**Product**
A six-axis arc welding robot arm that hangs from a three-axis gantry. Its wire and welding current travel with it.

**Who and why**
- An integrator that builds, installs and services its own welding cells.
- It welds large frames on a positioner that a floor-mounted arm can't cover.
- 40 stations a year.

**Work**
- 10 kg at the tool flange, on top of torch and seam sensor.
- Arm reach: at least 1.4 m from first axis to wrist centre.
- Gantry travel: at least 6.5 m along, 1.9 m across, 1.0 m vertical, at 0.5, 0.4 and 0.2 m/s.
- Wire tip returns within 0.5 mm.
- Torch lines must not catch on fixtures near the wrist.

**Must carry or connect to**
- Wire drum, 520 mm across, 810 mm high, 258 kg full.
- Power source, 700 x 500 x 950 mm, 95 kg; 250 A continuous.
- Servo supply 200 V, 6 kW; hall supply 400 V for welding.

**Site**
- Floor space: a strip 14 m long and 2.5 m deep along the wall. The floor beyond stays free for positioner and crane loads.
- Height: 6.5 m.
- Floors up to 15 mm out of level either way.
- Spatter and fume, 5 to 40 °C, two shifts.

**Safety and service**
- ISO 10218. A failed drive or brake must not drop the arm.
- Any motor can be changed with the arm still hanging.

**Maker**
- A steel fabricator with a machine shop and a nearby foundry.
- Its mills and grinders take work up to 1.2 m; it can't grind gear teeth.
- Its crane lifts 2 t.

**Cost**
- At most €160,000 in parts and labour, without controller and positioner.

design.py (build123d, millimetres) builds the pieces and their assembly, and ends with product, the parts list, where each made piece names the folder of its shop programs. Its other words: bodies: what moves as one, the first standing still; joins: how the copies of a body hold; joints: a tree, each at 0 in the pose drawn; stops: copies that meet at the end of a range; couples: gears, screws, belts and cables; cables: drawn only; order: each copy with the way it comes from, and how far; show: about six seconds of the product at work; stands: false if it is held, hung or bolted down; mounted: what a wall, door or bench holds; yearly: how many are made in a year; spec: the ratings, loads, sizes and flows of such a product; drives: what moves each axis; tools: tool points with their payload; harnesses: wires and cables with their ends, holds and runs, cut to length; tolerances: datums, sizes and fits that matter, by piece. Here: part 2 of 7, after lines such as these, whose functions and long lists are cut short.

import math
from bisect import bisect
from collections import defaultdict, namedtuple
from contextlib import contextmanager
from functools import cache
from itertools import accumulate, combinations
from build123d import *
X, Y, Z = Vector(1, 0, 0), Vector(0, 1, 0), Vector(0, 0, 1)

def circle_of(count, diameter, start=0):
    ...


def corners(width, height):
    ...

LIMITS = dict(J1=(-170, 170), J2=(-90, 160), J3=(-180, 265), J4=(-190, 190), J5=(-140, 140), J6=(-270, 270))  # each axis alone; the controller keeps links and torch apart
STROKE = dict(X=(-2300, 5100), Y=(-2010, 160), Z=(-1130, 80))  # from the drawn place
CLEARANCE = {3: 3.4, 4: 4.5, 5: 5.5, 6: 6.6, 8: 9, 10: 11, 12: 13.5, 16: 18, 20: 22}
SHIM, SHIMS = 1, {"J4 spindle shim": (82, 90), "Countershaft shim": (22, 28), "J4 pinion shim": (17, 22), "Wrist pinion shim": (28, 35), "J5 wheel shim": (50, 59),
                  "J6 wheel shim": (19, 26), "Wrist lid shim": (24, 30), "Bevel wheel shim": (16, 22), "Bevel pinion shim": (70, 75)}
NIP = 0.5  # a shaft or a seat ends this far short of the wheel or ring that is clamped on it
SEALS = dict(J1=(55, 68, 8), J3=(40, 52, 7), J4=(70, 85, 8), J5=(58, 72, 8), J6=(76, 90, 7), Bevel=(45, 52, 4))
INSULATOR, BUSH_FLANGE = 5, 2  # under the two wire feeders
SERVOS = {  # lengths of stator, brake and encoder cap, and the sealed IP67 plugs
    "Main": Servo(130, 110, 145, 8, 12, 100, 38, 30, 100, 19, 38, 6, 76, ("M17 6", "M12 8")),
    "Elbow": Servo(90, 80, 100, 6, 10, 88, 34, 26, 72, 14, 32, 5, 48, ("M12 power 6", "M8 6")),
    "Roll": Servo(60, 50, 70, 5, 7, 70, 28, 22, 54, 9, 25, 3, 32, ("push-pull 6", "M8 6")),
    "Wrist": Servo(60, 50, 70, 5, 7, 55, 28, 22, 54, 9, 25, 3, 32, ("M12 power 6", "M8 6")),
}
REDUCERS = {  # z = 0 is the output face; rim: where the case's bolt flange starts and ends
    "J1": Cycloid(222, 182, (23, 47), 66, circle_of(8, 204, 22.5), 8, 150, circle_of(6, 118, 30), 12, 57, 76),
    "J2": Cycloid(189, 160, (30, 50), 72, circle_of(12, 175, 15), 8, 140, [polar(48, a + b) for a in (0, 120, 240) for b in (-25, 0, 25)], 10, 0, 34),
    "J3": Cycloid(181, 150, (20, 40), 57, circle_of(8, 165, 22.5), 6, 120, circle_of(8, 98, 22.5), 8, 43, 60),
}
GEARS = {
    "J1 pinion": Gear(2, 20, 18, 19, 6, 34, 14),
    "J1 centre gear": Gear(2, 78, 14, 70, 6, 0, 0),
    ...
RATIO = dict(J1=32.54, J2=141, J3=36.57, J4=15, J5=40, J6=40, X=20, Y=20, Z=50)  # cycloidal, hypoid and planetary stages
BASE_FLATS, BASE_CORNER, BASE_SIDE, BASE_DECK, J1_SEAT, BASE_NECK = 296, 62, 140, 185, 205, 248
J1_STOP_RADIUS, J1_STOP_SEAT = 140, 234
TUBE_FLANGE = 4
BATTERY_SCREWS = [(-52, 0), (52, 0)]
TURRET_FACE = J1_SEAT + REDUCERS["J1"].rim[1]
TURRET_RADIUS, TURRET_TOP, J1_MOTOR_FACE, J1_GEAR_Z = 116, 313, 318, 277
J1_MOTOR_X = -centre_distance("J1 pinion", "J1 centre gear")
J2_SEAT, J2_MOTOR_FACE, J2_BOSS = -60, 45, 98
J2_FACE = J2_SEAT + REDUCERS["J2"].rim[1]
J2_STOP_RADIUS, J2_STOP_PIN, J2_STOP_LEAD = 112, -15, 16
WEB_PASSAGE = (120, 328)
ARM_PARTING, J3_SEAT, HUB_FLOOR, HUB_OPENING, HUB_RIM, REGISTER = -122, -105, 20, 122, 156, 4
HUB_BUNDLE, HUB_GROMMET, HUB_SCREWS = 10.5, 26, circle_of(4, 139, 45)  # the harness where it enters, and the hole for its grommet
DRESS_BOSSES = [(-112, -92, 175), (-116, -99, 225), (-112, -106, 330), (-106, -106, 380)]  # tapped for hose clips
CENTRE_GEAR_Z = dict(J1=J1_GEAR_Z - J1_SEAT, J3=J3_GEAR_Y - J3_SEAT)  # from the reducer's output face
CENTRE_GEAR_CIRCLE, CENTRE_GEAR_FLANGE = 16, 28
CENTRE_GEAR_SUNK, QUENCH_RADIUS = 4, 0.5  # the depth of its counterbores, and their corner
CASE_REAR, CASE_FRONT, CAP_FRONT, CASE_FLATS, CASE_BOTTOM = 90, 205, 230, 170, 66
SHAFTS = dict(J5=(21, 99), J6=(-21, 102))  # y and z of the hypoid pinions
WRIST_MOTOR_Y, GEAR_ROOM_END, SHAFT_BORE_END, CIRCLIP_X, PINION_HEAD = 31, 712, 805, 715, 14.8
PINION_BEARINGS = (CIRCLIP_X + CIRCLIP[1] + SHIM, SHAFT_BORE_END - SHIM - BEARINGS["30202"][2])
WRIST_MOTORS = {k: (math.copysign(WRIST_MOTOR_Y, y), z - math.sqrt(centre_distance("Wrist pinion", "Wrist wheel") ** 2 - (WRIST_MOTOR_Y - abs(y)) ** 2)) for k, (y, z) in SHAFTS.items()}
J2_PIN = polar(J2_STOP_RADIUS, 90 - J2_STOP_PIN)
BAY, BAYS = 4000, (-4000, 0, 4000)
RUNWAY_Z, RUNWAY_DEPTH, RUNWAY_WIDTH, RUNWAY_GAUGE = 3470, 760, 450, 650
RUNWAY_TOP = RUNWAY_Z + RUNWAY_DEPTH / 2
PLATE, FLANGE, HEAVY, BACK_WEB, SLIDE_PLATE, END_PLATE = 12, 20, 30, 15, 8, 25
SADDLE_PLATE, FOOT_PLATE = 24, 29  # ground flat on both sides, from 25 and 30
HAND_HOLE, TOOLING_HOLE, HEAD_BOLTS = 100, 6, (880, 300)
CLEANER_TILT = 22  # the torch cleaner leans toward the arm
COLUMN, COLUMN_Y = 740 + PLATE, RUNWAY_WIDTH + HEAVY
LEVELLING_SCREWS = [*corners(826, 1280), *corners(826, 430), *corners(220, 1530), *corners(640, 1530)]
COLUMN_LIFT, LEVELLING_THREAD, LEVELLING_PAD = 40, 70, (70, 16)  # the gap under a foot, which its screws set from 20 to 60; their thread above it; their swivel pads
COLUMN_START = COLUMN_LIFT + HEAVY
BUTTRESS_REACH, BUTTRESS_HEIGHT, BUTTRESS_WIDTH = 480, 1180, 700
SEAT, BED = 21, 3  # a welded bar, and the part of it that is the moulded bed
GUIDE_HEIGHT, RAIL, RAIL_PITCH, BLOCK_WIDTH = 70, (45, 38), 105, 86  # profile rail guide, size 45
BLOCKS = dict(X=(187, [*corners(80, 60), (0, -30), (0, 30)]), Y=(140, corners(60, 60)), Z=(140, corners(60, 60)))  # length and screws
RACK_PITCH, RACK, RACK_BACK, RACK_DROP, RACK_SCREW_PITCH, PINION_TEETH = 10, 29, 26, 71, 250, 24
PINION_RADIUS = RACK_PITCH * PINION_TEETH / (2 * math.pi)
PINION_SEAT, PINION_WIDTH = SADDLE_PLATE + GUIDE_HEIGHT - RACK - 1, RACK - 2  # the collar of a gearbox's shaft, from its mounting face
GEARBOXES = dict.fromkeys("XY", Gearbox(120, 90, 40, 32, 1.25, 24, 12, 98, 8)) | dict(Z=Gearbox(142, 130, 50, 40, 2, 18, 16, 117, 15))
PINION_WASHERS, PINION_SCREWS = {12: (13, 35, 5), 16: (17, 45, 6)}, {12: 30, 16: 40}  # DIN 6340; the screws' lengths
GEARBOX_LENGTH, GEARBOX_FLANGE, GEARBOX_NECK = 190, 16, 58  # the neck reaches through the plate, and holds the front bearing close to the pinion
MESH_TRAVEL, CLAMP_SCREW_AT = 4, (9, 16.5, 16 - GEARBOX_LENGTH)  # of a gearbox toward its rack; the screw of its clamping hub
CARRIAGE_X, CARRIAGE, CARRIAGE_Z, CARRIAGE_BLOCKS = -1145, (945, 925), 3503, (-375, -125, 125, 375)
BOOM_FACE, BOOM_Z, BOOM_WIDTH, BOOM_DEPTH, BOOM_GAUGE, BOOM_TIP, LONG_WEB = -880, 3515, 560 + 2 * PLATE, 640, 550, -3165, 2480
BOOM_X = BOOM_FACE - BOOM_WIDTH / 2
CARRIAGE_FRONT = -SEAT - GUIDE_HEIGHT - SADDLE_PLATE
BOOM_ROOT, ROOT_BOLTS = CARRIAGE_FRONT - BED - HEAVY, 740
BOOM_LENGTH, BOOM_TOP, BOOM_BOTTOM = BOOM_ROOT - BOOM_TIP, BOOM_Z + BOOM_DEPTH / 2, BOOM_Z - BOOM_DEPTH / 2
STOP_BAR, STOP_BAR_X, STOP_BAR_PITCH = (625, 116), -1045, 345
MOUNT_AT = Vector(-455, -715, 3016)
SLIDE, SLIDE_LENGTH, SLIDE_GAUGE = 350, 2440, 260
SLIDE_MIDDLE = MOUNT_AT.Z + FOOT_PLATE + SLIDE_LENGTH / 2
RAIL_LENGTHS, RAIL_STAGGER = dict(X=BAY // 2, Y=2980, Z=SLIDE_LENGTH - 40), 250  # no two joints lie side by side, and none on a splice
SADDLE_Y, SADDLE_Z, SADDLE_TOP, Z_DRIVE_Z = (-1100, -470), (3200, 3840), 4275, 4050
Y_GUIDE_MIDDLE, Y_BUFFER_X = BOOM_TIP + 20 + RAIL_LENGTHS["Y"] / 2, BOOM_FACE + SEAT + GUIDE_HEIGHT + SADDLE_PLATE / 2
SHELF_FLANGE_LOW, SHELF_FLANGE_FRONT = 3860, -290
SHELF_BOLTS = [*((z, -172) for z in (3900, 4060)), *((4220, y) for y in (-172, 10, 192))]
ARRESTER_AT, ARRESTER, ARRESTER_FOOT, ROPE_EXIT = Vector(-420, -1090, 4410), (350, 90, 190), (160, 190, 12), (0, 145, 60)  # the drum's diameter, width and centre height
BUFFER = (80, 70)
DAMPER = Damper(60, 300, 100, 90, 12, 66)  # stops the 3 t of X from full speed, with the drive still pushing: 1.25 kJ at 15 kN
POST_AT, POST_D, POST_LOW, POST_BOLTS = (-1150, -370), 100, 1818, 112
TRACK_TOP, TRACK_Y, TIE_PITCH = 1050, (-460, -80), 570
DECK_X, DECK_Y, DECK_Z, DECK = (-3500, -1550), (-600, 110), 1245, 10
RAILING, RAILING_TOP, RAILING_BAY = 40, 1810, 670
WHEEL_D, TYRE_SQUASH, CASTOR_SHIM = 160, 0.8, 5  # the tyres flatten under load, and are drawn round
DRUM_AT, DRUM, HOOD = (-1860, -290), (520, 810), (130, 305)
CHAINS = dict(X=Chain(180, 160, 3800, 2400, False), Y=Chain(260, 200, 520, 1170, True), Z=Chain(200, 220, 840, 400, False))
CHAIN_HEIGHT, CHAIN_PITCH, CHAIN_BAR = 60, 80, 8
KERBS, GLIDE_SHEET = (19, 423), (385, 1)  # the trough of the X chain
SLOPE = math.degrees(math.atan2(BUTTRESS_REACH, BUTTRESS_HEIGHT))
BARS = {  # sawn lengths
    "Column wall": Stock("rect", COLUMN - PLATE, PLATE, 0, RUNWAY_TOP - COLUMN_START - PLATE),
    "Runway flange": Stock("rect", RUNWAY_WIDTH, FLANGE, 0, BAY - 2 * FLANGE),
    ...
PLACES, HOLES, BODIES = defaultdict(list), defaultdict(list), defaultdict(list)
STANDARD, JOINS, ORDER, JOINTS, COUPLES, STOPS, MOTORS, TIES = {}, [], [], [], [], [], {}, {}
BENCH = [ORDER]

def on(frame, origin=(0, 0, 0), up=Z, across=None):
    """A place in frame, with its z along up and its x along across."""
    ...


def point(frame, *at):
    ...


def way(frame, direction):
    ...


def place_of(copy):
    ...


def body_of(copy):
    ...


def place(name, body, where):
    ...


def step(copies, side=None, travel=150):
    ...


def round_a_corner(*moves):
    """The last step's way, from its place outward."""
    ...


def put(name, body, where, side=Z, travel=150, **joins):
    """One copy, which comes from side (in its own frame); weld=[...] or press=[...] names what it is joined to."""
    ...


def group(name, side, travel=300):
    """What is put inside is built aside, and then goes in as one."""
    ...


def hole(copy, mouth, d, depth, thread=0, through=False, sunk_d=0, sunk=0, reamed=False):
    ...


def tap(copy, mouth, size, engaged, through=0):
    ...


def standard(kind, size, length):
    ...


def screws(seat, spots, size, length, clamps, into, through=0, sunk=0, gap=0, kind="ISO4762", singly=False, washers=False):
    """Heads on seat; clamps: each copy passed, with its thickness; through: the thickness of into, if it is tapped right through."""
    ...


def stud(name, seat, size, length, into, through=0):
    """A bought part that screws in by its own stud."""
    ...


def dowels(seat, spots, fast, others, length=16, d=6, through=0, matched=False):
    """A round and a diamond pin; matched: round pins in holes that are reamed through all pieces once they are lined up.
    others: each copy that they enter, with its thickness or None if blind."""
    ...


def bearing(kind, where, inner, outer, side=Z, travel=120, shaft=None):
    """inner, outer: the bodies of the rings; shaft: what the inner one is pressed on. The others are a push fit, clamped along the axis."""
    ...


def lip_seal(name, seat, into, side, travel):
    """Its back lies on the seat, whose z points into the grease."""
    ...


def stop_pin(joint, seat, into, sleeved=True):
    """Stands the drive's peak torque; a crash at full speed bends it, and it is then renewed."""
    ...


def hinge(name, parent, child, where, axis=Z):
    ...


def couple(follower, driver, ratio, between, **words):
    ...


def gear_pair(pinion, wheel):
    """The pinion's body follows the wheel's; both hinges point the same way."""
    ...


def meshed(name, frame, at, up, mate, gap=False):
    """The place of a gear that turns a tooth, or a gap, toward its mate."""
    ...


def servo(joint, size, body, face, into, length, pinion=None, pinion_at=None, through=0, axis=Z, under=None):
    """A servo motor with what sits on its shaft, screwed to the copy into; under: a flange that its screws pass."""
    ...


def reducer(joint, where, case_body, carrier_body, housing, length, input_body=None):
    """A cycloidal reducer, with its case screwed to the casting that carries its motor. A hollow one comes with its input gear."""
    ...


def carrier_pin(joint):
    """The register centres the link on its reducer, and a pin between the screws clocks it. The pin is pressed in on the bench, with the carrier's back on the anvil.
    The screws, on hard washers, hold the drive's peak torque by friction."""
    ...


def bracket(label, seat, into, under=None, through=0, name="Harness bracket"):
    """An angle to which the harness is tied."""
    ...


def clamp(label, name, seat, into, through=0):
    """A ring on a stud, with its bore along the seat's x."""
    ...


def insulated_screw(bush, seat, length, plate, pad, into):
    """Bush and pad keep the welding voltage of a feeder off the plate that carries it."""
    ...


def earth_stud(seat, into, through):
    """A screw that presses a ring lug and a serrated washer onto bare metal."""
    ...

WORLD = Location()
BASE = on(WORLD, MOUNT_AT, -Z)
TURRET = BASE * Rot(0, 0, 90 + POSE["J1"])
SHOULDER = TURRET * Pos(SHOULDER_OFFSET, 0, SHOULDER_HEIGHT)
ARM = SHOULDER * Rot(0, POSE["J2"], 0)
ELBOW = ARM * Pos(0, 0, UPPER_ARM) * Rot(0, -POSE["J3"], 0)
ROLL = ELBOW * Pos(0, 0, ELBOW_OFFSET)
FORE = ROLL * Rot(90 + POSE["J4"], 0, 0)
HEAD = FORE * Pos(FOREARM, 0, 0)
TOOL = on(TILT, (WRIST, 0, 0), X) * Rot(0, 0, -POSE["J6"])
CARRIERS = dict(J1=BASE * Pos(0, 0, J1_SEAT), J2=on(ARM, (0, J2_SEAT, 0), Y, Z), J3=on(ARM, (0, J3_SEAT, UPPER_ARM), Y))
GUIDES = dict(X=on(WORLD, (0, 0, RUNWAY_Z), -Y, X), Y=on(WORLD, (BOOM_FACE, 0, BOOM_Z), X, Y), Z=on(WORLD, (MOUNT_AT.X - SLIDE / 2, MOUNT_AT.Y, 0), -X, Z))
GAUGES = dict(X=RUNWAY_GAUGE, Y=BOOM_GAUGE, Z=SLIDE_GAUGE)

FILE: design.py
# A chain's frame lies on the middle of its fixed run, where the bend starts: x toward the bend, z toward the moving run.
CHAIN_AT = dict(X=on(WORLD, (-CHAINS["X"].fixed, 379, RUNWAY_TOP + GLIDE_SHEET[1] + 0.1 + CHAINS["X"].width / 2), -Y, -X), Y=on(WORLD, (-1160, -2170, BOOM_TOP + 80), Z, -Y), Z=on(WORLD, (MOUNT_AT.X - 70, -60, 5260), -Y, Z))
BODIES["frame"] = []

for axis_name, parent, child, direction in (("X", "frame", "carriage", X), ("Y", "carriage", "saddle", Y), ("Z", "saddle", "slide", Z)):
    JOINTS.append({"name": axis_name, "type": "slide", "on": parent, "moves": child, "at": list(point(GUIDES[axis_name], dict(X=CARRIAGE_X, Y=MOUNT_AT.Y, Z=BOOM_Z)[axis_name], 0, 50)), "axis": list(direction), "range": list(STROKE[axis_name])})
hinge("J1", "slide", "turret", BASE * Pos(0, 0, TURRET_FACE))
hinge("J2", "turret", "upper arm", SHOULDER, Y)
hinge("J3", "upper arm", "elbow", ELBOW, -Y)
hinge("J4", "elbow", "forearm", ROLL * Pos(CASE_FRONT, 0, 0), X)
hinge("J5", "forearm", "wrist", HEAD)
hinge("J6", "wrist", "flange", TOOL, -Z)


# ---------------------------------------------------------------- Gantry
def seats(k, middle, body, webs):
    """The two bars under the rails of guide k."""
    start = middle - BARS[f"{k} wide seat"].length / 2
    return [put(f"{k} {side} seat", body, GUIDES[k] * Pos(start, y, (SEAT - BED) / 2), weld=webs) for side, y in (("wide", GAUGES[k] / 2 - 25), ("narrow", -GAUGES[k] / 2))]


def along_guide(k, pitch, y=0):
    """The screws of a rail or a rack."""
    count = int((RAIL_LENGTHS[k] - 40) // pitch) + 1
    return [((i - (count - 1) / 2) * pitch, y) for i in range(count)]


def poured(name, body, where, onto):
    bed = place(name, body, where)
    BENCH[-1].append({"put": [bed], "in_place": "poured"})
    JOINS.extend([bed, copy, "glue"] for copy in onto)
    return bed


def bedded(k, part, x, y, body, bars):
    """One length of rail or rack, pushed against the shoulder of its bed and screwed to the bars that lie under it."""
    # No mill takes the girders. Once they are welded, stress relieved and joined, the beds are moulded onto them in steel-filled epoxy,
    # against a ground master bar that a laser lines up to 0.03; they take up 2 of distortion each way
    where, lots = GUIDES[k] * Pos(x, y, SEAT), defaultdict(list)
    spots, size, foot, height = (along_guide(k, RAIL_PITCH), 12, 21, RAIL[1]) if part == "rail" else (along_guide(k, RACK_SCREW_PITCH, 15), 8, 20, RACK)
    for spot in spots:
        lots[next(bar for bar in reversed(bars) if point(place_of(bar).inverse() * where, *spot).X > 0)].append(spot)
    bed = poured(f"{k} {part} bed", body, where, lots)
    strip = put(f"{k} {part}", body, where)
    for bar, lot in lots.items():
        screws(where * Pos(0, 0, foot), lot, size, 40, {strip: foot, bed: BED}, bar, SEAT - BED, sunk=height - foot)


def rails(k, middles, body, bars, runner, stations):
    """Two rails, with the blocks of the body runner at stations, and the rack; bars: the seats of each girder."""
    blocks, (wide, narrow) = [], zip(*bars)
    for s, under in ((1, wide), (-1, narrow)):
        for middle in middles:
            bedded(k, "rail", middle + s * RAIL_STAGGER * (len(middles) > 1), s * GAUGES[k] / 2, body, under)
        blocks += [place(f"{k} guide block", runner, GUIDES[k] * Pos(x, s * GAUGES[k] / 2, SEAT)) for x in stations]
        step(blocks[-len(stations):], way(GUIDES[k], X if k == "Z" else -X), RAIL_LENGTHS[k] * len(middles))  # they are run on over the rail's end
    for middle in middles:
        bedded(k, "rack", middle, GAUGES[k] / 2 - RACK_DROP, body, wide)
    return blocks


def pinion_y(k):
    return GAUGES[k] / 2 - RACK_DROP - PINION_RADIUS


DRIVE_AT = dict(X=CARRIAGE_X - 395, Y=SADDLE_Y[0] + 65, Z=Z_DRIVE_Z + 5)
PLATE_AT = {k: GUIDES[k] * Pos(0, 0, SEAT + GUIDE_HEIGHT) for k in GUIDES}


def gearbox_face(k):
    return on(PLATE_AT[k], (DRIVE_AT[k], pinion_y(k), SADDLE_PLATE), -Z, Y)


def gearbox_holes(k):
    return corners(GEARBOXES[k].bolts, GEARBOXES[k].bolts)


def rack_pinion(k, output):
    """The pinion slides onto the gearbox's spline, and a screw in the shaft's end holds it against the collar: fitting it puts no load on the bearings.
    The washer is sunk in the pinion, to pass the rack's seat. M12 is tightened to 30 N m, M16 to 60."""
    size, where = GEARBOXES[k].thread, gearbox_face(k) * Pos(0, 0, PINION_SEAT)
    top, thickness, length = where * Pos(0, 0, PINION_WIDTH), PINION_WASHERS[size][2], PINION_SCREWS[size]
    put(f"{k} rack pinion", f"{k} pinion", where)
    put(f"Pinion washer M{size}", f"{k} pinion", top * Pos(0, 0, -thickness), travel=20)
    tap(output, top * Pos(0, 0, -thickness - NIP), size, length - thickness - NIP)
    put(f"Pinion screw M{size} with thread lock", f"{k} pinion", top, travel=length + 2)


def drive_plate(k, name, body, blocks):
    """The plate that rides on guide k. The gearbox goes in from outside: the flanks of a slot take the tooth force on its pilot,
    and a jack screw sets the mesh and keeps it."""
    face, plate, sunk = gearbox_face(k), put(name, body, PLATE_AT[k]), 11 * (k == "X")
    for copy in blocks:
        screws(place_of(copy) * Pos(0, 0, GUIDE_HEIGHT + SADDLE_PLATE - sunk), BLOCKS[k][1], 10, 30 if sunk else 40, {plate: SADDLE_PLATE - sunk}, copy, sunk=sunk)
    middle = sum(point(PLATE_AT[k].inverse(), place_of(copy).position).X for copy in blocks) / len(blocks)
    for x, y in corners(100, 300):  # they hold the plate on the router
        hole(plate, PLATE_AT[k] * Pos(middle + x, y, SADDLE_PLATE), TOOLING_HOLE, SADDLE_PLATE, through=True)
    with group(f"{k} gearbox", way(face, -Z), 120):
        parts = [place(f"{k} gearbox housing", body, face), place(f"{k} gearbox output", f"{k} pinion", face), place(f"{k} gearbox sun", f"{k} rotor", face)]
        step(parts)
        rack_pinion(k, parts[1])
    jack, edge = BARS["Jack block"], PLATE_AT[k] * Pos(DRIVE_AT[k], pinion_y(k) - GEARBOXES[k].size / 2, SADDLE_PLATE)
    seat = edge * Pos(0, -8 - jack.width / 2, jack.height / 2)
    block = put("Jack block", body, seat * Pos(-jack.length / 2, 0), travel=30)
    screws(seat * Pos(0, 0, jack.height / 2), [(-19, 0), (19, 0)], 10, 40, {block: jack.height}, plate, SADDLE_PLATE)
    mouth = on(seat, (0, -jack.width / 2, 0), -Y)
    tap(block, mouth, 10, jack.width, jack.width)
    put(standard("ISO4026", 10, 50), body, on(edge, (0, -50, jack.height / 2), -Y), travel=55)
    put("Nut M10", body, mouth, travel=20)
    screws(face * Pos(0, 0, -GEARBOX_FLANGE) * Rot(180, 0, 0), gearbox_holes(k), 10, 40, {parts[0]: GEARBOX_FLANGE}, plate, SADDLE_PLATE, singly=True, washers=True)
    return plate


def rack_drive(k, body, rack, sign):
    """The servo of a gantry axis, and what it turns."""
    face, housing, output, sun = gearbox_face(k), *(f"{k} gearbox {part}-1" for part in ("housing", "output", "sun"))
    JOINS.append([servo(k, "Main", body, face * Pos(0, 0, -GEARBOX_LENGTH), housing, 25)[3], sun, "clamp"])
    seat, reach = on(face, CLAMP_SCREW_AT, X), max(SERVOS["Main"].flange, GEARBOXES[k].size) / 2 - CLAMP_SCREW_AT[0]
    hole(housing, seat * Pos(0, 0, reach), 12, reach, through=True)
    screws(seat, [(0, 0)], 6, 20, {sun: 8}, sun, 22, sunk=15, gap=2)
    hinge(f"{k} pinion", body, f"{k} pinion", face)
    couple(f"{k} pinion", k, sign * 360 / (RACK_PITCH * PINION_TEETH), [f"{k} rack pinion-1", rack], unit=True)
    couple(f"{k} rotor", f"{k} pinion", RATIO[k], [sun, output], unit=True)


def chain_seats(k):
    """Where the two end links lie on their brackets."""
    c = CHAINS[k]
    moving = Pos(40 - c.moving, 0, 2 * c.radius - CHAIN_HEIGHT / 2) if c.bend_moves else Pos(40 - c.moving, 0, 2 * c.radius + CHAIN_HEIGHT / 2) * Rot(180, 0, 0)
    return CHAIN_AT[k] * Pos(40 - c.fixed, 0, -CHAIN_HEIGHT / 2), CHAIN_AT[k] * moving


def energy_chain(k, brackets, side):
    """brackets: the copies under the fixed and the moving end, with their thickness. Each run is drawn rigid"""
    runs = [place(f"{k} energy chain {run} run", body_of(copy), CHAIN_AT[k]) for run, copy in zip(("fixed", "moving"), brackets)]
    step(runs, side, 400)
    for run, seat, (copy, thickness) in zip(runs, chain_seats(k), brackets.items()):
        screws(seat * Pos(0, 0, CHAIN_BAR), [(0, s * (CHAINS[k].width / 2 - 50)) for s in (-1, 1)], 6, 16, {run: CHAIN_BAR}, copy, thickness)


def buffer(k, end, seat, into, thickness, meets):
    """A rubber buffer, bolted from behind its plate."""
    copy = put("Gantry buffer", body_of(into), seat, travel=20)
    screws(on(seat, (0, 0, -thickness), -Z), [(0, 0)], 16, 40 if thickness == FLANGE else 50, {into: thickness}, copy, kind="ISO4017", washers=True)
    STOPS.append({"joint": k, "at": STROKE[k][end], "between": [copy, meets]})


def damper(end, seat, lug):
    """A hydraulic buffer at one end of X."""
    copy = put("Hydraulic buffer", "frame", seat, travel=20)
    screws(seat * Pos(0, 0, DAMPER.plate), corners(DAMPER.bolts, DAMPER.bolts), 10, 30, {copy: DAMPER.plate}, lug, HEAVY)
    STOPS.append({"joint": "X", "at": STROKE["X"][end], "between": [copy, f"Striker block-{end + 1}"]})


STRIKER_Y = BARS["Striker block"].height / 2 - SEAT - GUIDE_HEIGHT


def build_column(n, x):
    centre = Pos(x, COLUMN_Y + COLUMN / 2, 0)
    with group(f"column {n}", Z):
        foot = put("Column foot", "frame", Pos(x, 620, COLUMN_LIFT))
        walls = []
        for turn in range(4):
            walls.append(put("Column wall", "frame", on(centre * Rot(0, 0, 90 * turn), (PLATE / 2, (PLATE - COLUMN) / 2, COLUMN_START), -Y, Z), weld=[foot, *walls[-1:], *walls[:turn == 3]]))
        put("Column cap", "frame", centre * Pos(0, 0, RUNWAY_TOP - PLATE), weld=walls)
        put("Column head", "frame", on(WORLD, (x, COLUMN_Y, RUNWAY_Z), -Y), weld=walls[:1])
        cheeks = [put("Buttress cheek", "frame", on(WORLD, (x + s * (BUTTRESS_WIDTH / 2 - 20) - PLATE / 2, COLUMN_Y, COLUMN_START), X), -X, weld=[foot, walls[0]]) for s in (-1, 1)]
        slope = put("Buttress plate", "frame", Pos(x, COLUMN_Y - BUTTRESS_REACH, COLUMN_START) * Rot(90 - SLOPE, 0, 0), weld=cheeks)
        post = put("Track post", "frame", on(WORLD, (x, -90, COLUMN_START), -Y, Z), weld=[foot])
        z = TRACK_TOP - 210 - FLANGE
        y = COLUMN_Y - BUTTRESS_REACH + (z - COLUMN_START) * BUTTRESS_REACH / BUTTRESS_HEIGHT - PLATE / math.cos(math.radians(SLOPE))
        bearer = put("Track bearer", "frame", on(WORLD, (x, y - BARS["Track bearer"].length, z), X, Y), Y, weld=[post, slope])
        put("Track saddle", "frame", Pos(x, sum(TRACK_Y) / 2, z + BARS["Track bearer"].width / 2), weld=[bearer])
        for s in (-1, 1):  # the screws stand on their pads and plumb the column; nuts lock them before the anchors are drawn down
            seats = [on(place_of(foot), spot, -Z) for spot in LEVELLING_SCREWS if spot[0] * s > 0]
            for seat in seats:
                tap(foot, seat, 20, HEAVY, HEAVY)
            step([place("Levelling screw", "frame", seat) for seat in seats], -Z, LEVELLING_THREAD + 20)
            step([place("Nut M20", "frame", on(seat, -Z * HEAVY, -Z)) for seat in seats], Z, LEVELLING_THREAD)


def build_runway(n, x):
    """One bay of the runway, hung on its column and spliced to the bay before."""
    with group(f"runway bay {n}", -Y):
        start, rise = x - BAY / 2 + FLANGE, (RUNWAY_DEPTH - FLANGE) / 2
        bottom = put("Runway flange", "frame", Pos(start, RUNWAY_WIDTH / 2, RUNWAY_Z - rise))
        back = put("Runway back web", "frame", on(WORLD, (start, RUNWAY_WIDTH - BACK_WEB / 2, RUNWAY_Z), Y), weld=[bottom])
        nuts = {s: put("Runway nut bar", "frame", on(WORLD, (x + s * HEAD_BOLTS[0] / 2, RUNWAY_WIDTH - BACK_WEB - FLANGE / 2, RUNWAY_Z - rise + FLANGE / 2), -Y, Z), weld=[bottom, back]) for s in (-1, 1)}
        # With the nut bars the diaphragms lead the boom's moment into the column
        diaphragms = [put("Runway diaphragm", "frame", on(WORLD, (x + s * (HEAD_BOLTS[0] + 80 + PLATE) / 2 - PLATE / 2, PLATE, RUNWAY_Z), X), -X, 500, weld=[bottom, back, nuts[s]]) for s in (-1, 1)]
        webs = []
        for s, diaphragm in zip((-1, 1), diaphragms):  # their butt is welded through from both sides while the box is open, and ground flush
            webs.append(put("Runway front web", "frame", on(WORLD, (x, PLATE, RUNWAY_Z), -Y, X * s), weld=[bottom, diaphragm, *webs]))
        top = put("Runway flange", "frame", Pos(start, RUNWAY_WIDTH / 2, RUNWAY_Z + rise), weld=[back, *webs, *diaphragms, *nuts.values()])
        for s, web in zip((-1, 1), webs):
            put("Runway end plate", "frame", on(WORLD, (x + s * (BAY / 2 - FLANGE), RUNWAY_WIDTH / 2, RUNWAY_Z), X * s), weld=[top, bottom, back, web])
        bars = seats("X", x, "frame", webs)
        posts = [put("Guard post", "frame", on(WORLD, (x + s, RUNWAY_WIDTH - 14, RUNWAY_TOP), Y, Z), X, weld=[top]) for s in (-1750, -200, 1750)]
        put("Guard pipe", "frame", Pos(x - BAY / 2, RUNWAY_WIDTH - 14, RUNWAY_TOP + BARS["Guard post"].length + 15), weld=posts)
        for y in KERBS:
            put("Chain kerb", "frame", Pos(x - BAY / 2, y, RUNWAY_TOP + BARS["Chain kerb"].height / 2), travel=100, weld=[top])
        if n != 2:
            end = n // 3
            s = 2 * end - 1
            seat = on(WORLD, (CARRIAGE_X + STROKE["X"][end] + s * (CARRIAGE[0] / 2 + DAMPER.length), -100, RUNWAY_Z), X * -s)
            lug = put("Stop lug", "frame", seat * Pos(0, 0, -HEAVY), -X, weld=[webs[end]])
            put("Stop gusset", "frame", on(WORLD, (seat.position.X + s * HEAVY, 0, RUNWAY_Z + s * FLANGE / 2), Z * -s, X * s), weld=[lug, webs[end]])
            damper(end, seat * Pos(STRIKER_Y - seat.position.Y, 0), lug)
        else:
            put("Chain anchor", "frame", chain_seats("X")[0] * Pos(0, 0, -10), -X, weld=[top])
        put("Glide sheet", "frame", Pos(x, KERBS[0] + 5 + GLIDE_SHEET[0] / 2, RUNWAY_TOP), glue=[top])
    round_a_corner(X * 40, -Y * 600)
    for s, nut in nuts.items():
        screws(on(WORLD, (x, COLUMN_Y, RUNWAY_Z), Y), [(s * HEAD_BOLTS[0] / 2, j * HEAD_BOLTS[1]) for j in (-1, 0, 1)], 16, 65, {f"Column head-{n}": HEAVY, back: BACK_WEB}, nut, FLANGE, kind="ISO4017")
    if n > 1:  # the splice bolts are reached through the hand holes
        plates = [f"Runway end plate-{2 * n - 2}", f"Runway end plate-{2 * n - 1}"]
        for near, far in (plates, plates[::-1]):
            screws(place_of(near) * Rot(180, 0, 0), [(-150, 180), (150, 180)], 20, 40, {near: FLANGE}, far, FLANGE, kind="ISO4017")
            round_a_corner(way(place_of(near), -Z) * 182, -Y * 600)
    if n < len(BAYS):
        near = f"Runway end plate-{2 * n}"
        dowels(place_of(near) * Pos(0, 0, FLANGE), [(0, -300), (0, 300)], near, {f"Runway end plate-{2 * n + 1}": FLANGE}, 40, 16, FLANGE, True)
    return bars


def build_track():
    before = []
    for n, x in enumerate(BAYS, 1):
        beams = [put("Track beam", "frame", Pos(x - BAY / 2, y, TRACK_TOP - 80), weld=before[k:k + 1]) for k, y in enumerate(TRACK_Y)]
        for s, y, beam in zip((1, -1), TRACK_Y, beams):
            for side in (-X, X):
                screws(on(WORLD, Vector(x, y, TRACK_TOP - 160 - FLANGE) + side * 150, -Z), [(0, 0)], 12, 30, {f"Track saddle-{n}": FLANGE}, beam, 6, kind="ISO4017")
                round_a_corner(-Z * 250, -Y * 800)
            if before:  # butt welded on site and plated on the inner flank, the track is one beam over all three columns
                put("Track fishplate", "frame", Pos(x - BAY / 2 - 200, y + s * (50 + PLATE / 2), TRACK_TOP - 80), Y * s, 60, weld=[before[s < 0], beam])
        before = beams
        for k in range(-3, 4):
            put("Track tie", "frame", on(WORLD, (x + k * TIE_PITCH, TRACK_Y[0] + 20, TRACK_TOP + 20), Z, Y), weld=beams)
    for n, x in enumerate(BAYS, 1):  # the insulated bars go on when all welding is done
        beams = [f"Track beam-{2 * n - 1}", f"Track beam-{2 * n}"]
        seat = on(WORLD, (x, TRACK_Y[0], TRACK_TOP - 160), -Z)
        bar = put("Conductor bar", "frame", seat, Y, 300)
        screws(seat * Pos(0, 0, 6), [(at + 30, 0) for at in HANGERS], 6, 12, {bar: 6}, beams[0], 6)
        seat = on(WORLD, (x, TRACK_Y[1] + 50, RETURN_Z), Y)
        screws(seat * Pos(0, 0, 6), [(at, -24) for at in HANGERS], 6, 12, {put("Return bar", "frame", seat, travel=60): 6}, beams[1], 6)
    box = put("Conductor feed box", "frame", place_of("Conductor bar-2") * Pos(-950, 0, 145))
    round_a_corner(Z * 50, -Y * 200)
    screws(on(place_of(box), (0, 42, 0), Y), [(-160, 0), (160, 0)], 5, 35, {box: 22}, "Conductor bar-2")


HANGERS = (-1750, -500, 500, 1750)
RETURN_Z, RETURN_BAR = TRACK_TOP - 130, (30, 16)  # the bar that brings the welding current back from the work


def build_boom():
    left, right = BOOM_X - BOOM_WIDTH / 2, BOOM_X + BOOM_WIDTH / 2
    face = on(WORLD, (BOOM_X, CARRIAGE_FRONT, BOOM_Z), -Y)
    dowels(face, [(-160, ROOT_BOLTS / 2), (160, ROOT_BOLTS / 2)], "Carriage plate-1", {"Boom root bed-1": BED, "Boom root flange-1": HEAVY}, 40, 16, SADDLE_PLATE, True)
    with group("boom", -Y):
        bottom = put("Boom bottom", "carriage", on(WORLD, (BOOM_X, BOOM_TIP, BOOM_BOTTOM + PLATE / 2), Z, Y))
        web = put("Boom guide web", "carriage", on(WORLD, (right - PLATE / 2, BOOM_TIP, BOOM_Z), X, Y), weld=[bottom])
        diaphragms = [put("Boom diaphragm", "carriage", on(WORLD, (BOOM_X, y, BOOM_Z), -Y), Y, 700, weld=[bottom, web])
                      for y in (POST_AT[1] + PLATE / 2, BOOM_TIP + LONG_WEB + PLATE / 2, -1450, -2250)]  # the second backs the butt weld of the two side webs
        for s in (-1, 1):  # they lead the pull of the hose post into the first diaphragm
            put("Post nut bar", "carriage", Pos(left + PLATE, POST_AT[1] + s * POST_BOLTS / 2, BOOM_BOTTOM + PLATE + FLANGE / 2), weld=[bottom, web, diaphragms[0]])
        sides = []
        for name, behind in (("Boom side web", diaphragms[1:]), ("Boom root web", diaphragms[:2])):
            sides.append(put(name, "carriage", on(WORLD, (left, 0, BOOM_Z), X, Y), -Z, weld=[bottom, *behind, *sides]))
        top = put("Boom top", "carriage", on(WORLD, (BOOM_X, BOOM_TIP, BOOM_TOP - PLATE / 2), Z, Y), weld=[web, *sides, *diaphragms])
        root = put("Boom root flange", "carriage", face * Pos(0, 0, BED), -Z, weld=[top, bottom, web, sides[1]])
        for x in (left, right - PLATE):
            put("Boom gusset", "carriage", on(WORLD, (x, BOOM_ROOT, BOOM_BOTTOM), X), -Y, weld=[root, sides[1] if x == left else web])
        tip = put("Boom end plate", "carriage", on(WORLD, (BOOM_X, BOOM_TIP, BOOM_Z), -Y), weld=[top, bottom, web, sides[0]])
        for spot in [(x, z) for x in (-90, 52, 133, 215) for z in (-338, 338)]:
            hole(tip, place_of(tip) * Pos(*spot, END_PLATE), CLEARANCE[20], END_PLATE, through=True)
        bars = seats("Y", Y_GUIDE_MIDDLE, "carriage", [web])
        for y in (chain_seats("Y")[0].position.Y, -2000, -2500, -3000):
            put("Chain support", "carriage", Pos(CHAIN_AT["Y"].position.X - 140, y, BOOM_TOP + 25), weld=[top])
        seat = on(WORLD, (right + 100, SADDLE_Y[1] + BARS["Striker pad"].height + STROKE["Y"][1] + BUFFER[1], BOOM_Z), -Y, -X)
        lug = put("Stop lug", "carriage", seat * Pos(0, 0, -HEAVY), -X, weld=[web])
        # When all is welded the root flange gets a bed like the rails', moulded against a ground plate: flat to 0.02, and the datum for the beds of Y
        bed = poured("Boom root bed", "carriage", face, [root])
        buffer("Y", 1, seat * Pos(seat.position.X - Y_BUFFER_X, 0), lug, HEAVY, "Striker pad-3")
        screws(place_of(tip) * Pos(0, 0, END_PLATE), [(300, -295), (300, 295)], 12, 20, {}, tip, END_PLATE)
        blocks = rails("Y", [Y_GUIDE_MIDDLE], "carriage", [bars], "saddle", [MOUNT_AT.Y - 290, MOUNT_AT.Y + 60])
    for n, s in enumerate((1, -1), 1):
        screws(place_of(root) * Pos(0, 0, HEAVY), [(x, s * ROOT_BOLTS / 2) for x in (-240, -80, 80, 240)], 20, 55, {root: HEAVY, bed: BED}, "Carriage plate-1", SADDLE_PLATE, kind="ISO4017", singly=True)
        bar = put("Stop bar", "carriage", on(WORLD, (STOP_BAR_X, BOOM_TIP - END_PLATE, BOOM_Z + s * STOP_BAR_PITCH / 2), -Y))
        screws(place_of(bar) * Pos(0, 0, FLANGE), [(-245, 0), (163, 0)], 20, 45, {bar: FLANGE}, tip, END_PLATE, kind="ISO4017", washers=True)
        buffer("Y", 0, on(WORLD, (Y_BUFFER_X, BOOM_TIP - END_PLATE, BOOM_Z + s * STOP_BAR_PITCH / 2), Y), bar, FLANGE, f"Striker pad-{n}")
    seat = place_of("Stop bar-1") * Pos(-245, 0, FLANGE)
    screws(seat * Pos(0, 0, 6), [(-36, 0), (36, 0)], 6, 16, {put("Signal lamp", "carriage", seat): 6}, "Stop bar-1")
    return blocks


def build_slide():
    """The vertical slide with its rails, and the plate that its blocks are screwed to."""
    centre = Pos(MOUNT_AT)
    with group("vertical slide", X):
        foot = put("Slide foot", "slide", centre)
        sides = [put("Slide side", "slide", on(centre, (s * (SLIDE / 2 - SLIDE_PLATE), 0, FOOT_PLATE), X * s, Z), weld=[foot]) for s in (-1, 1)]
        faces = [put("Slide front" if s < 0 else "Slide back", "slide", on(centre, (0, s * (SLIDE / 2 - SLIDE_PLATE), FOOT_PLATE), Y * s, Z), weld=[foot, *sides]) for s in (-1, 1)]
        cap = put("Slide cap", "slide", centre * Pos(0, 0, FOOT_PLATE + SLIDE_LENGTH), weld=sides + faces)
        bars = seats("Z", SLIDE_MIDDLE, "slide", sides[:1])
        put("Chain pad", "slide", chain_seats("Z")[1] * Pos(0, 0, -10), weld=faces[1:])
        for n, z in enumerate(SLIDE_CLIPS, 1):
            clamp(f"slide {n}", "Cable clamp", on(WORLD, (CHAIN_AT["Z"].position.X, MOUNT_AT.Y + SLIDE / 2, z), Y, -Z), faces[1], SLIDE_PLATE)
        seat = on(centre, (0, -SLIDE / 2 - BARS["Eye pad"].height, 190), -Y)
        pad = put("Eye pad", "slide", seat * Pos(-BARS["Eye pad"].length / 2, 0, -BARS["Eye pad"].height / 2), weld=faces[:1])
        stud("Lifting eye", seat, 20, 24, pad, BARS["Eye pad"].height)
        plate = drive_plate("Z", "Lift plate", "saddle", rails("Z", [SLIDE_MIDDLE], "slide", [bars], "saddle", [SADDLE_Z[0] + 130, SADDLE_Z[1] - 130]))
    for y in SPACER_Y:
        screws(on(WORLD, (MOUNT_AT.X - SLIDE / 2 - SEAT - GUIDE_HEIGHT, y, sum(SADDLE_Z) / 2), X, Z), [(z, 0) for z in (-200, 0, 200)], 16, 70,
               {plate: SADDLE_PLATE, f"Saddle spacer-{SPACER_Y.index(y) + 1}": 20}, "Saddle plate-1", SADDLE_PLATE, kind="ISO4017")
    x = PLATE_AT["Z"].position.X
    with group("chain shelf", -X, 700):  # welded and painted on the bench, and then bolted to the back of the lift plate
        flange = put("Shelf flange", "saddle", PLATE_AT["Z"] * Pos(0, 0, SADDLE_PLATE))
        shelf = put("Chain shelf", "saddle", Pos(x, MOUNT_AT.Y, SADDLE_TOP), weld=[flange])
        put("Chain cheek", "saddle", on(WORLD, (CHAIN_AT["Y"].position.X - 142, MOUNT_AT.Y, SADDLE_TOP + 10), X), Y, weld=[shelf])
        put("Shelf brace", "saddle", on(WORLD, (x - SADDLE_PLATE - FLANGE, MOUNT_AT.Y - 200, SADDLE_TOP), -Y), weld=[flange, shelf])
        put("Chain mast", "saddle", on(WORLD, (CHAIN_AT["Z"].position.X, CHAIN_AT["Z"].position.Y + 40, SADDLE_TOP + 10), -Y), Y, weld=[shelf])
        arm = put("Arrester arm", "saddle", on(WORLD, (x - SADDLE_PLATE, MOUNT_AT.Y + SHELF_FLANGE_FRONT + FLANGE + 10, SHELF_FLANGE_LOW + 10), -Y), X, weld=[flange])
        seat = put("Arrester seat", "saddle", Pos(ARRESTER_AT - Z * FLANGE), weld=[arm])
    screws(place_of(flange) * Pos(0, 0, FLANGE), SHELF_BOLTS, 16, 40, {flange: FLANGE}, plate, SADDLE_PLATE, kind="ISO4017", singly=True)
    # The arrester's rope follows the slide's eye, and locks at twice Z's speed: it catches slide and arm if pinion, gearbox or brake should fail.
    screws(Pos(ARRESTER_AT + Z * ARRESTER_FOOT[2]), corners(130, 140), 12, 30, {put("Load arrester", "saddle", Pos(ARRESTER_AT)): ARRESTER_FOOT[2]}, seat, FLANGE, kind="ISO4017")
    buffer("Z", 0, on(WORLD, (x - 12, MOUNT_AT.Y, MOUNT_AT.Z + FOOT_PLATE + SLIDE_LENGTH), -Z), cap, HEAVY, shelf)
    buffer("Z", 1, Pos(x - 12, MOUNT_AT.Y, MOUNT_AT.Z + FOOT_PLATE), foot, FOOT_PLATE, plate)


SPACER_Y, SLIDE_CLIPS = (MOUNT_AT.Y - 215, MOUNT_AT.Y + 215), (4600, 3950, 3300)
TOW_Y, TOW_Z = POST_AT[1], 1880
POWER_SOURCE, POWER_SOURCE_AT = (700, 420, 950), Vector(-3080, -245, DECK_Z + DECK)
SOURCE_SOCKETS = [(y + 48, z + 825) for y, z in corners(62, 62)]
COLLECTOR_AT = on(WORLD, (-2205, DECK_Y[0] + 20, 600), Y, X)
RETURN_SHOE_AT = Pos(-2660, DECK_Y[1] - 30, DECK_Z + DECK)
ASSIST_AT = on(WORLD, (-1560, CARRIAGE_FRONT - 10 - INSULATOR, 2790), -Y)
CLEANER_ARM_AT = on(WORLD, (-1435, CARRIAGE_FRONT - 10, 2445), X, -Y)
CLEANER_AT = on(WORLD, point(CLEANER_ARM_AT, BARS["Cleaner arm"].length, 0, 0), -Y) * Rot(CLEANER_TILT, 0, -10) * Pos(-70, 0, 10)
BALANCER_AT = on(WORLD, (-660, -440, MOUNT_AT.Z), -Z)
HOSE_SADDLE = (-78, 0, 370)
GANTRY_BOX_AT = on(WORLD, (0, COLUMN_Y + 420, RUNWAY_TOP), Z)
FRAME_EARTH_AT, GANTRY_BATTERY_AT = GANTRY_BOX_AT * Pos(-280, 0, 0), GANTRY_BOX_AT * Pos(-250, 240, 0)

def build_trolley():
    xs, ys = (DECK_X[1] - 20, DECK_X[1] - 20 - RAILING_BAY, DECK_X[0] + 20), (DECK_Y[0] + 20, DECK_Y[1] - 20)
    with group("trolley", Z, 100):
        deck = put("Trolley deck", "carriage", Pos(sum(DECK_X) / 2, sum(DECK_Y) / 2, DECK_Z))
        beams = [put("Trolley beam", "carriage", Pos(DECK_X[0] + 20, y, DECK_Z - 50), -Z, weld=[deck]) for y in (DECK_Y[0] + 40, DECK_Y[1] - 30)]
        for x in (DECK_X[1] - 250, DECK_X[0] + 250):  # ball castors on both flanks of the track keep the trolley on it, shimmed to 0.5 of play a side
            for s, y, beam in zip((-1, 1), TRACK_Y, beams):
                guide = put("Trolley guide plate", "carriage", on(WORLD, (x, y + s * 120, DECK_Z - 40), Y * s, X * -s), Z * -s, weld=[beam])
                seat = on(place_of(guide), (0, -215, 0), -Z)
                shim, castor = put("Castor shim", "carriage", seat, travel=20), put("Ball castor", "carriage", seat * Pos(0, 0, CASTOR_SHIM), travel=40)
                screws(place_of(guide) * Pos(0, 0, FLANGE), [(0, -215)], 20, 45, {guide: FLANGE, shim: CASTOR_SHIM}, castor, kind="ISO4017")
                for side in (-1, 1):
                    put("Guide rib", "carriage", on(place_of(guide), (side * 42, -185, FLANGE + 10), Z, (side * 2, 5, 0)), travel=30, weld=[guide])
                if s < 0:  # only snug in the tube's wall: the weld carries the plate
                    screws(place_of(guide) * Pos(0, 0, FLANGE), [(55, -38), (90, -38)], 10, 25, {guide: FLANGE}, beam, BARS["Trolley beam"].wall)
        arm = put("Collector arm", "carriage", on(WORLD, (COLLECTOR_AT.position.X, DECK_Y[0] - 10, 480), -Y, Z), weld=beams[:1])
        put("Collector gusset", "carriage", on(WORLD, (COLLECTOR_AT.position.X - BARS["Collector arm"].width / 2, DECK_Y[0] + 6, DECK_Z), -Y), weld=[arm, deck])
        hole(arm, place_of(arm) * Pos(675, 0, BARS["Collector arm"].height / 2), 25, BARS["Collector arm"].wall, through=True)
        posts = {(x, y): put("Railing post", "carriage", on(WORLD, (x, y, DECK_Z + DECK), -Y, Z), X, weld=[deck]) for x in (*xs, xs[1] - 300) for y in ys}
        for z in (1320, 1560):
            for y in ys:
                put("Railing bar", "carriage", Pos(xs[1] + 20, y, z), Y, 60, weld=[posts[x, y] for x in xs[:2]])
            put("Railing bar", "carriage", on(WORLD, (xs[0], ys[0] + 20, z), Z, Y), -Y, 60, weld=[posts[xs[0], y] for y in ys])
        tops = [put("Railing top", "carriage", Pos(DECK_X[0], y, RAILING_TOP - 20), weld=[post for spot, post in posts.items() if spot[1] == y]) for y in ys]
        ends = [put("Tow bar" if x == xs[0] else "Railing bar", "carriage", on(WORLD, (x, ys[0] + 20, RAILING_TOP - 20), Z, Y), weld=tops) for x in xs]
        eye = put("Tow eye", "carriage", on(WORLD, (xs[0], TOW_Y + 10, TOW_Z), -Y), Y, weld=ends[:1])
        for n, (x, y) in enumerate([(x, y) for x in (DECK_X[1] - 250, DECK_X[0] + 250) for y in (TRACK_Y[0] - 15, TRACK_Y[1] + 15)], 1):
            seat, wheel = on(WORLD, (x, y, DECK_Z), -Z), f"trolley wheel {n}"
            parts = [place("Wheel fork", "carriage", seat), place("Trolley wheel", wheel, on(WORLD, (x, y, TRACK_TOP + WHEEL_D / 2), Y, -Z))]
            step(parts, -Z)
            screws(seat * Pos(0, 0, 7), corners(150, 60), 8, 16, {parts[0]: 7}, deck, DECK)
            hinge(wheel, "carriage", wheel, place_of(parts[1]))
            couple(wheel, "X", -360 / (math.pi * WHEEL_D), [parts[1], f"Track beam-{(3, 4, 1, 2)[n - 1]}"], friction=True)
    with group("hose post", -Y, 600):
        flange = put("Post flange", "carriage", on(WORLD, (*POST_AT, BOOM_BOTTOM), -Z))
        post = put("Hose post", "carriage", on(WORLD, (*POST_AT, POST_LOW), -Y, Z), -X, weld=[flange])
        lug = put("Post lug", "carriage", on(WORLD, (POST_AT[0] - POST_D / 2, TOW_Y + 10, TOW_Z), -Y), -X, weld=[post])
    for n, s in enumerate((1, -1), 1):
        screws(place_of(flange) * Pos(0, s * POST_BOLTS / 2, FLANGE), [(-POST_BOLTS / 2, 0), (POST_BOLTS / 2, 0)], 16, 50, {flange: FLANGE, "Boom bottom-1": PLATE}, f"Post nut bar-{n}", FLANGE, kind="ISO4017")
    for n, z in enumerate(POST_CLIPS, 1):
        clamp(f"link {n}", "Servo clamp", on(WORLD, (POST_AT[0] - POST_D / 2, POST_AT[1], z), -X, -Z), post, BARS["Hose post"].wall + 1)
    clamp("boom", "Hose clamp", on(WORLD, (POST_AT[0] - 15, POST_AT[1] + 145, BOOM_BOTTOM), -Z), "Boom bottom-1", PLATE)
    clamp("post", "Hose clamp", on(WORLD, (POST_AT[0] - 85, TOW_Y + 10, TOW_Z + 35), Y, X + Z * 1.5), lug, FLANGE)
    link = put("Tow link", "carriage", on(WORLD, (xs[0], TOW_Y - 10, TOW_Z), -Y), Y, 100)
    for x, into in ((0, eye), (TOW_LINK, lug)):
        hole(link, place_of(link) * Pos(x, 0, FLANGE), 16.5, FLANGE, through=True)
        stud("Shoulder screw", place_of(link) * Pos(x, 0, 0), 12, 18, into, FLANGE)
    screws(COLLECTOR_AT * Pos(0, 0, 6), [(0, -30), (0, 30)], 6, 12, {put("Current collector", "carriage", COLLECTOR_AT, Y, 200): 6}, arm, BARS["Collector arm"].wall)
    clamp("mains", "Cable clamp", on(WORLD, COLLECTOR_AT.position + (55, -30, 330), X, Z), arm, BARS["Collector arm"].wall)
    screws(RETURN_SHOE_AT * Pos(0, 0, 6), [(-32, 0), (32, 0)], 8, 16, {put("Return shoe", "carriage", RETURN_SHOE_AT, Y, 200): 6}, deck, DECK, washers=True)
    source = put("Welding power source", "carriage", Pos(POWER_SOURCE_AT), travel=600)
    screws(Pos(POWER_SOURCE_AT + Z * 6), corners(POWER_SOURCE[0] - 100, POWER_SOURCE[1] + 50), 8, 16, {source: 6}, deck, DECK, washers=True)
    drum = put("Wire drum", "carriage", Pos(*DRUM_AT, DECK_Z + DECK), travel=600, rests=[deck])
    BENCH[-1][-1]["put"].append(place("Wire coil", "carriage", place_of(drum)))
    JOINS.append(["Wire coil-1", drum, "rests"])
    put("Drum ring", "carriage", place_of(drum), travel=60, clamp=[drum])
    put("Drum hood", "carriage", Pos(*DRUM_AT, DECK_Z + DECK + DRUM[1]), travel=60, rests=[drum])


TOW_LINK, LAMP_CLIPS, POST_CLIPS = 300, (-1400, -2200, -3000), (2780, 2250)


def build_gantry():
    for n, x in enumerate(BAYS, 1):
        build_column(n, x)
    bars = [build_runway(n, x) for n, x in enumerate(BAYS, 1)]
    blocks = rails("X", range(BAYS[0], BAYS[-1] + 1, RAIL_LENGTHS["X"]), "frame", bars, "carriage", [CARRIAGE_X + x for x in CARRIAGE_BLOCKS])
    build_track()
    screws(GANTRY_BOX_AT * Pos(0, 0, 6), [(0, -270), (0, 270)], 6, 16, {put("Gantry connector box", "frame", GANTRY_BOX_AT): 6}, "Column cap-2", PLATE)
    earth_stud(FRAME_EARTH_AT, "Column cap-2", PLATE)
    screws(GANTRY_BATTERY_AT * Pos(0, 0, 3), BATTERY_SCREWS, 4, 10, {put("Battery box", "frame", GANTRY_BATTERY_AT): 3}, "Column cap-2", PLATE)
    carriage = drive_plate("X", "Carriage plate", "carriage", blocks)
    for s in (-1, 1):  # behind each edge a block meets the whole head of the hydraulic buffer
        striker = put("Striker block", "carriage", on(WORLD, (CARRIAGE_X + s * CARRIAGE[0] / 2, STRIKER_Y, RUNWAY_Z), -Y, X * -s), -X)
        screws(place_of(striker) * Pos(0, 0, STRIKER_Y - CARRIAGE_FRONT - 12), [(x, 0) for x in (25, 70, 115)], 12, 30, {carriage: SADDLE_PLATE - 12}, striker, sunk=12)
    rack_drive("X", "carriage", "X rack-2", -1)
    blocks = build_boom()
    saddle = drive_plate("Y", "Saddle plate", "saddle", blocks)
    pad = BARS["Striker pad"]
    for y, z, out in ((SADDLE_Y[0], STOP_BAR_PITCH / 2, -Y), (SADDLE_Y[0], -STOP_BAR_PITCH / 2, -Y), (SADDLE_Y[1], 0, Y)):  # each covers a buffer's whole face
        seat = on(WORLD, (Y_BUFFER_X, y, BOOM_Z + z), out, Z)
        striker = put("Striker pad", "saddle", seat * Pos(-pad.length / 2, 0, pad.height / 2), travel=30)
        screws(seat * Pos(0, 0, pad.height), [(-75, 0), (75, 0)], 8, 25, {striker: pad.height}, saddle)
    for n, y in enumerate(SPACER_Y, 1):
        dowels(PLATE_AT["Y"] * Pos(y, sum(SADDLE_Z) / 2 - BOOM_Z, SADDLE_PLATE), [(0, -100), (0, 100)], saddle, {f"Saddle spacer-{n}": 20, "Lift plate-1": SADDLE_PLATE}, 60, 16, SADDLE_PLATE, True)
        put("Saddle spacer", "saddle", on(PLATE_AT["Y"], (y, SADDLE_Z[0] + 20 - BOOM_Z, SADDLE_PLATE + 10), Z, Y))
    build_slide()
    rack_drive("Y", "saddle", "Y rack-1", -1)
    rack_drive("Z", "saddle", "Z rack-1", 1)
    build_trolley()
    with group("service hanger", -Z, 40):
        hanger = put("Service hanger", "carriage", on(WORLD, (0, CARRIAGE_FRONT, 0), -Y))
        stand = put("Cleaner plate", "carriage", CLEANER_AT * Pos(0, 0, -10), weld=[put("Cleaner arm", "carriage", CLEANER_ARM_AT, X, weld=[hanger])])
    screws(place_of(hanger) * Pos(0, 0, 10), [(x, 3065) for x in (-1570, -1470, -1370)], 10, 30, {hanger: 10}, carriage, SADDLE_PLATE)
    pad, feeder = put("Assist insulator", "carriage", ASSIST_AT * Pos(0, 0, -INSULATOR), travel=60), put("Assist feeder", "carriage", ASSIST_AT, travel=60)
    for y in (-35, 35):
        insulated_screw("Long insulating bush", on(place_of(pad), (0, y, -10), -Z), 30, hanger, pad, feeder)
    screws(CLEANER_AT * Pos(0, 0, -10) * Rot(180, 0, 0), [(0, -35), (0, 35)], 8, 25, {stand: 10}, put("Torch cleaner", "carriage", CLEANER_AT, travel=60))
    clamp("service", "Service clamp", on(WORLD, (-1585, CARRIAGE_FRONT, 3300), -Y, -Z), carriage)
    clamp("link 0", "Servo clamp", on(WORLD, (-1520, CARRIAGE_FRONT, 3300), -Y, -Z), carriage)
    clamp("shelf", "Servo clamp", Pos(-810, -1040, SADDLE_TOP + 10), "Chain shelf-1", 10)
    for n, y in enumerate(LAMP_CLIPS):
        clamp(f"lamp {n}", "Lead clamp", on(WORLD, (-1360, y, BOOM_TOP), Z, -Y), "Boom top-1", PLATE)
    driver = put("Chain driver", "carriage", Pos(chain_seats("X")[1].position - (45, 60, 0)), travel=250)
    screws(on(WORLD, (chain_seats("X")[1].position.X, CARRIAGE_FRONT, CHAIN_AT["X"].position.Z), -Y), [(-25, 0), (25, 0)], 6, 35, {carriage: SADDLE_PLATE}, driver, BARS["Chain driver"].wall)
    energy_chain("X", {"Chain anchor-1": 10, driver: BARS["Chain driver"].wall}, Z)
    energy_chain("Y", {"Chain support-1": BARS["Chain support"].wall, "Chain shelf-1": 10}, Z)
    energy_chain("Z", {"Chain mast-1": 10, "Chain pad-1": 10}, X)
    hood = put("Cable hood", "carriage", on(WORLD, (BOOM_X - BOOM_WIDTH / 2 + 80, 0, BOOM_TOP), X), Y, 60)
    screws(Pos(place_of(hood).position + Z * 3), [(x, y) for x in (-40, 40) for y in (-940, -175)], 6, 12, {hood: 3}, "Boom top-1", PLATE)
    screws(BALANCER_AT * Pos(0, 0, 6), [(0, -45), (0, 45)], 6, 16, {put("Hose balancer", "slide", BALANCER_AT): 6}, "Slide foot-1")


# ---------------------------------------------------------------- Arm
def plugs(into, wall, *seats):
    """The inlet and the outlet for a gear room's grease."""
    for seat in seats:
        hole(into, seat, 8, wall, 10)
        put(standard("ISO4026", 8, 8), body_of(into), seat, travel=15)


def hollow_drive(joint, frame, up, gear_at, motor_at, housing, carrier_body, seal_at, length):
    """Seal, hollow reducer and centre gear of J1 or J3. The gear slides onto the keyed spigot of the reducer's input gear, and is screwed to its flange."""
    body, name = body_of(housing), f"{joint} centre gear"
    lip_seal(joint, on(frame, up * (seal_at + SEALS[joint][2]), -up), housing, Z, 80)
    gear = meshed(name, frame, up * gear_at, up, motor_at)
    where = on(WORLD, CARRIERS[joint].position, way(gear, Z), way(gear, X))
    with group(f"{joint} reducer", way(gear, -Z), 120):
        parts, screw_down = reducer(joint, where, body, carrier_body, housing, length, name)
        carrier_pin(joint)
        g, flange = GEARS[name], CENTRE_GEAR_Z[joint] - REDUCERS[joint].length
        grip = g.width - CENTRE_GEAR_SUNK
        screws(gear * Pos(0, 0, grip), circle_of(4, g.bore + CENTRE_GEAR_CIRCLE, 45), 4, grip + flange, {put(name, name, gear): grip}, parts[2], flange, sunk=CENTRE_GEAR_SUNK)
    screw_down()
    hinge(name, body, name, gear)
    # The case rides on the moving link, so the centre gear turns against the joint.
    axis = next(Vector(j["axis"]) for j in JOINTS if j["name"] == joint)
    couple(name, joint, -round(axis.dot(way(gear, Z))) * RATIO[joint], [parts[2], parts[1]], unit=True)


def build_shoulder():
    base = put("Base", "slide", BASE)
    stop_pin("J1", BASE * Pos(0, -J1_STOP_RADIUS, J1_STOP_SEAT), base)
    with group("turret", way(BASE, Z)):
        turret, motor = put("Turret", "turret", TURRET), Vector(J1_MOTOR_X, 0, J1_MOTOR_FACE)
        hollow_drive("J1", TURRET, Z, J1_GEAR_Z, motor, turret, "slide", 295, 40)
        stop_pin("J1", on(TURRET, (J1_STOP_RADIUS, 0, TURRET_FACE), -Z), turret, False)
        servo("J1", "Main", "turret", on(TURRET, motor, -Z, Y), turret, 25, "J1 pinion", meshed("J1 pinion", TURRET, (J1_MOTOR_X, 0, J1_GEAR_Z - 2), Z, (0, 0, 0), True), axis=-Z)
        gear_pair("J1 pinion-1", "J1 centre gear-1")
        plugs(turret, 25, *(TURRET * Pos(-12, y, J1_MOTOR_FACE) for y in (-56, 56)))
        bracket("turret", on(TURRET, (-6, 14, J1_MOTOR_FACE), Z, Y), turret)
        stud("Eye bolt", TURRET * Pos(6, -45, J1_MOTOR_FACE), 8, 13, turret)
    screws(on(BASE, (0, 0, BASE_DECK), -Z), REDUCERS["J1"].carrier_holes, 12, 40, {base: J1_SEAT - BASE_DECK}, "J1 reducer carrier-1", washers=True)
    put("J1 tube O ring", "slide", BASE * Pos(0, 0, BASE_DECK), -Z, 200)
    tube, seat = put("J1 cable tube", "slide", BASE * Pos(0, 0, BASE_DECK), -Z, 340), on(BASE, (0, 0, BASE_DECK - TUBE_FLANGE), -Z, -X)
    screws(seat, [(-35, 0)], 4, 12, {tube: TUBE_FLANGE}, base)
    bracket("base", seat * Pos(9, 0, 0), base, {tube: TUBE_FLANGE})

    where = on(SHOULDER, (0, J2_SEAT, 0), Y, -X)
    with group("J2 reducer", way(where, -Z), 120):
        parts, screw_down = reducer("J2", where, "turret", "upper arm", turret, 35)
        carrier_pin("J2")
    screw_down()
    gear = servo("J2", "Main", "turret", on(SHOULDER, (0, J2_MOTOR_FACE, 0), -Y, -X), turret, 25, "J2 reducer input gear", where, axis=-Z)[-1]
    couple("J2 rotor", "J2", RATIO["J2"], [gear, parts[1]], unit=True)
    plugs(turret, 52, *(on(SHOULDER, (x, J2_MOTOR_FACE, 0), Y) for x in (-73, 73)))
    for angle in (LIMITS["J2"][0] - J2_STOP_LEAD, LIMITS["J2"][1] + J2_STOP_LEAD):
        stop_pin("J2", on(SHOULDER * Rot(0, angle + J2_STOP_PIN, 0), (0, J2_FACE, J2_STOP_RADIUS), -Y), turret)
    bracket("shoulder", on(TURRET, (WEB_PASSAGE[0] - 9, J2_FACE, WEB_PASSAGE[1] + 10), -Y, -X), turret)
    with group("upper arm", way(ARM, -Y)):
        arm = put("Upper arm", "upper arm", ARM)
        stop_pin("J2", on(ARM, (J2_PIN[0], J2_SEAT, J2_PIN[1]), Y), arm, False)
        for spot in DRESS_BOSSES:
            screws(on(ARM, spot, Y), [(0, 0)], 6, 10, {}, arm, 18)
    floor = CARRIERS["J2"] * Pos(0, 0, -HUB_FLOOR) * Rot(180, 0, 0)
    screws(floor, REDUCERS["J2"].carrier_holes, 10, 40, {arm: HUB_FLOOR}, parts[1], washers=True)
    bracket("hub", floor * Rot(0, 0, 180) * Pos(HUB_BUNDLE / 2, 0, 0), arm)


def end_screw(seat, shaft):
    """Draws a wheel, its spacers and its bearings against the shaft's shoulder."""
    screws(seat * Pos(0, 0, 2), [(0, 0)], 4, 10, {put("Shaft washer", body_of(shaft), seat, travel=20): 2}, shaft, gap=NIP, kind="ISO7380")


def build_wrist_pinions(housing):
    """Each hypoid pinion runs in two tapered roller bearings: the front shim sets its place in the mesh, the rear one the preload."""
    for k, (y, z) in SHAFTS.items():
        where, name = meshed("Wrist wheel", FORE, (0, y, z), X, (0, *WRIST_MOTORS[k])), f"{k} pinion shaft"
        put("Wrist pinion shim", "forearm", where * Pos(0, 0, SHAFT_BORE_END - SHIM), -Z)
        with group(name, way(FORE, -X), 180):
            pinion = put(f"{k} hypoid pinion", name, where)
            for x, side in zip(PINION_BEARINGS, (-Z, Z)):
                bearing("30202", where * Pos(0, 0, x), name, "forearm", side, 60, pinion)
            put("Shaft key", name, on(where, (6, 0, WHEEL_X + 7), X, Z), travel=10, press=[pinion])
        put("Wrist pinion shim", "forearm", where * Pos(0, 0, PINION_BEARINGS[0] - SHIM), -Z, 40)
        put("Circlip", "forearm", where * Pos(0, 0, CIRCLIP_X), -Z, 40)
        put("Wrist wheel", name, where * Pos(0, 0, WHEEL_X), -Z, 40, press=[pinion])
        end_screw(on(where, (0, 0, WHEEL_X), -Z), pinion)
        hinge(name, "forearm", name, where * Pos(0, 0, PINION_BEARINGS[0]))
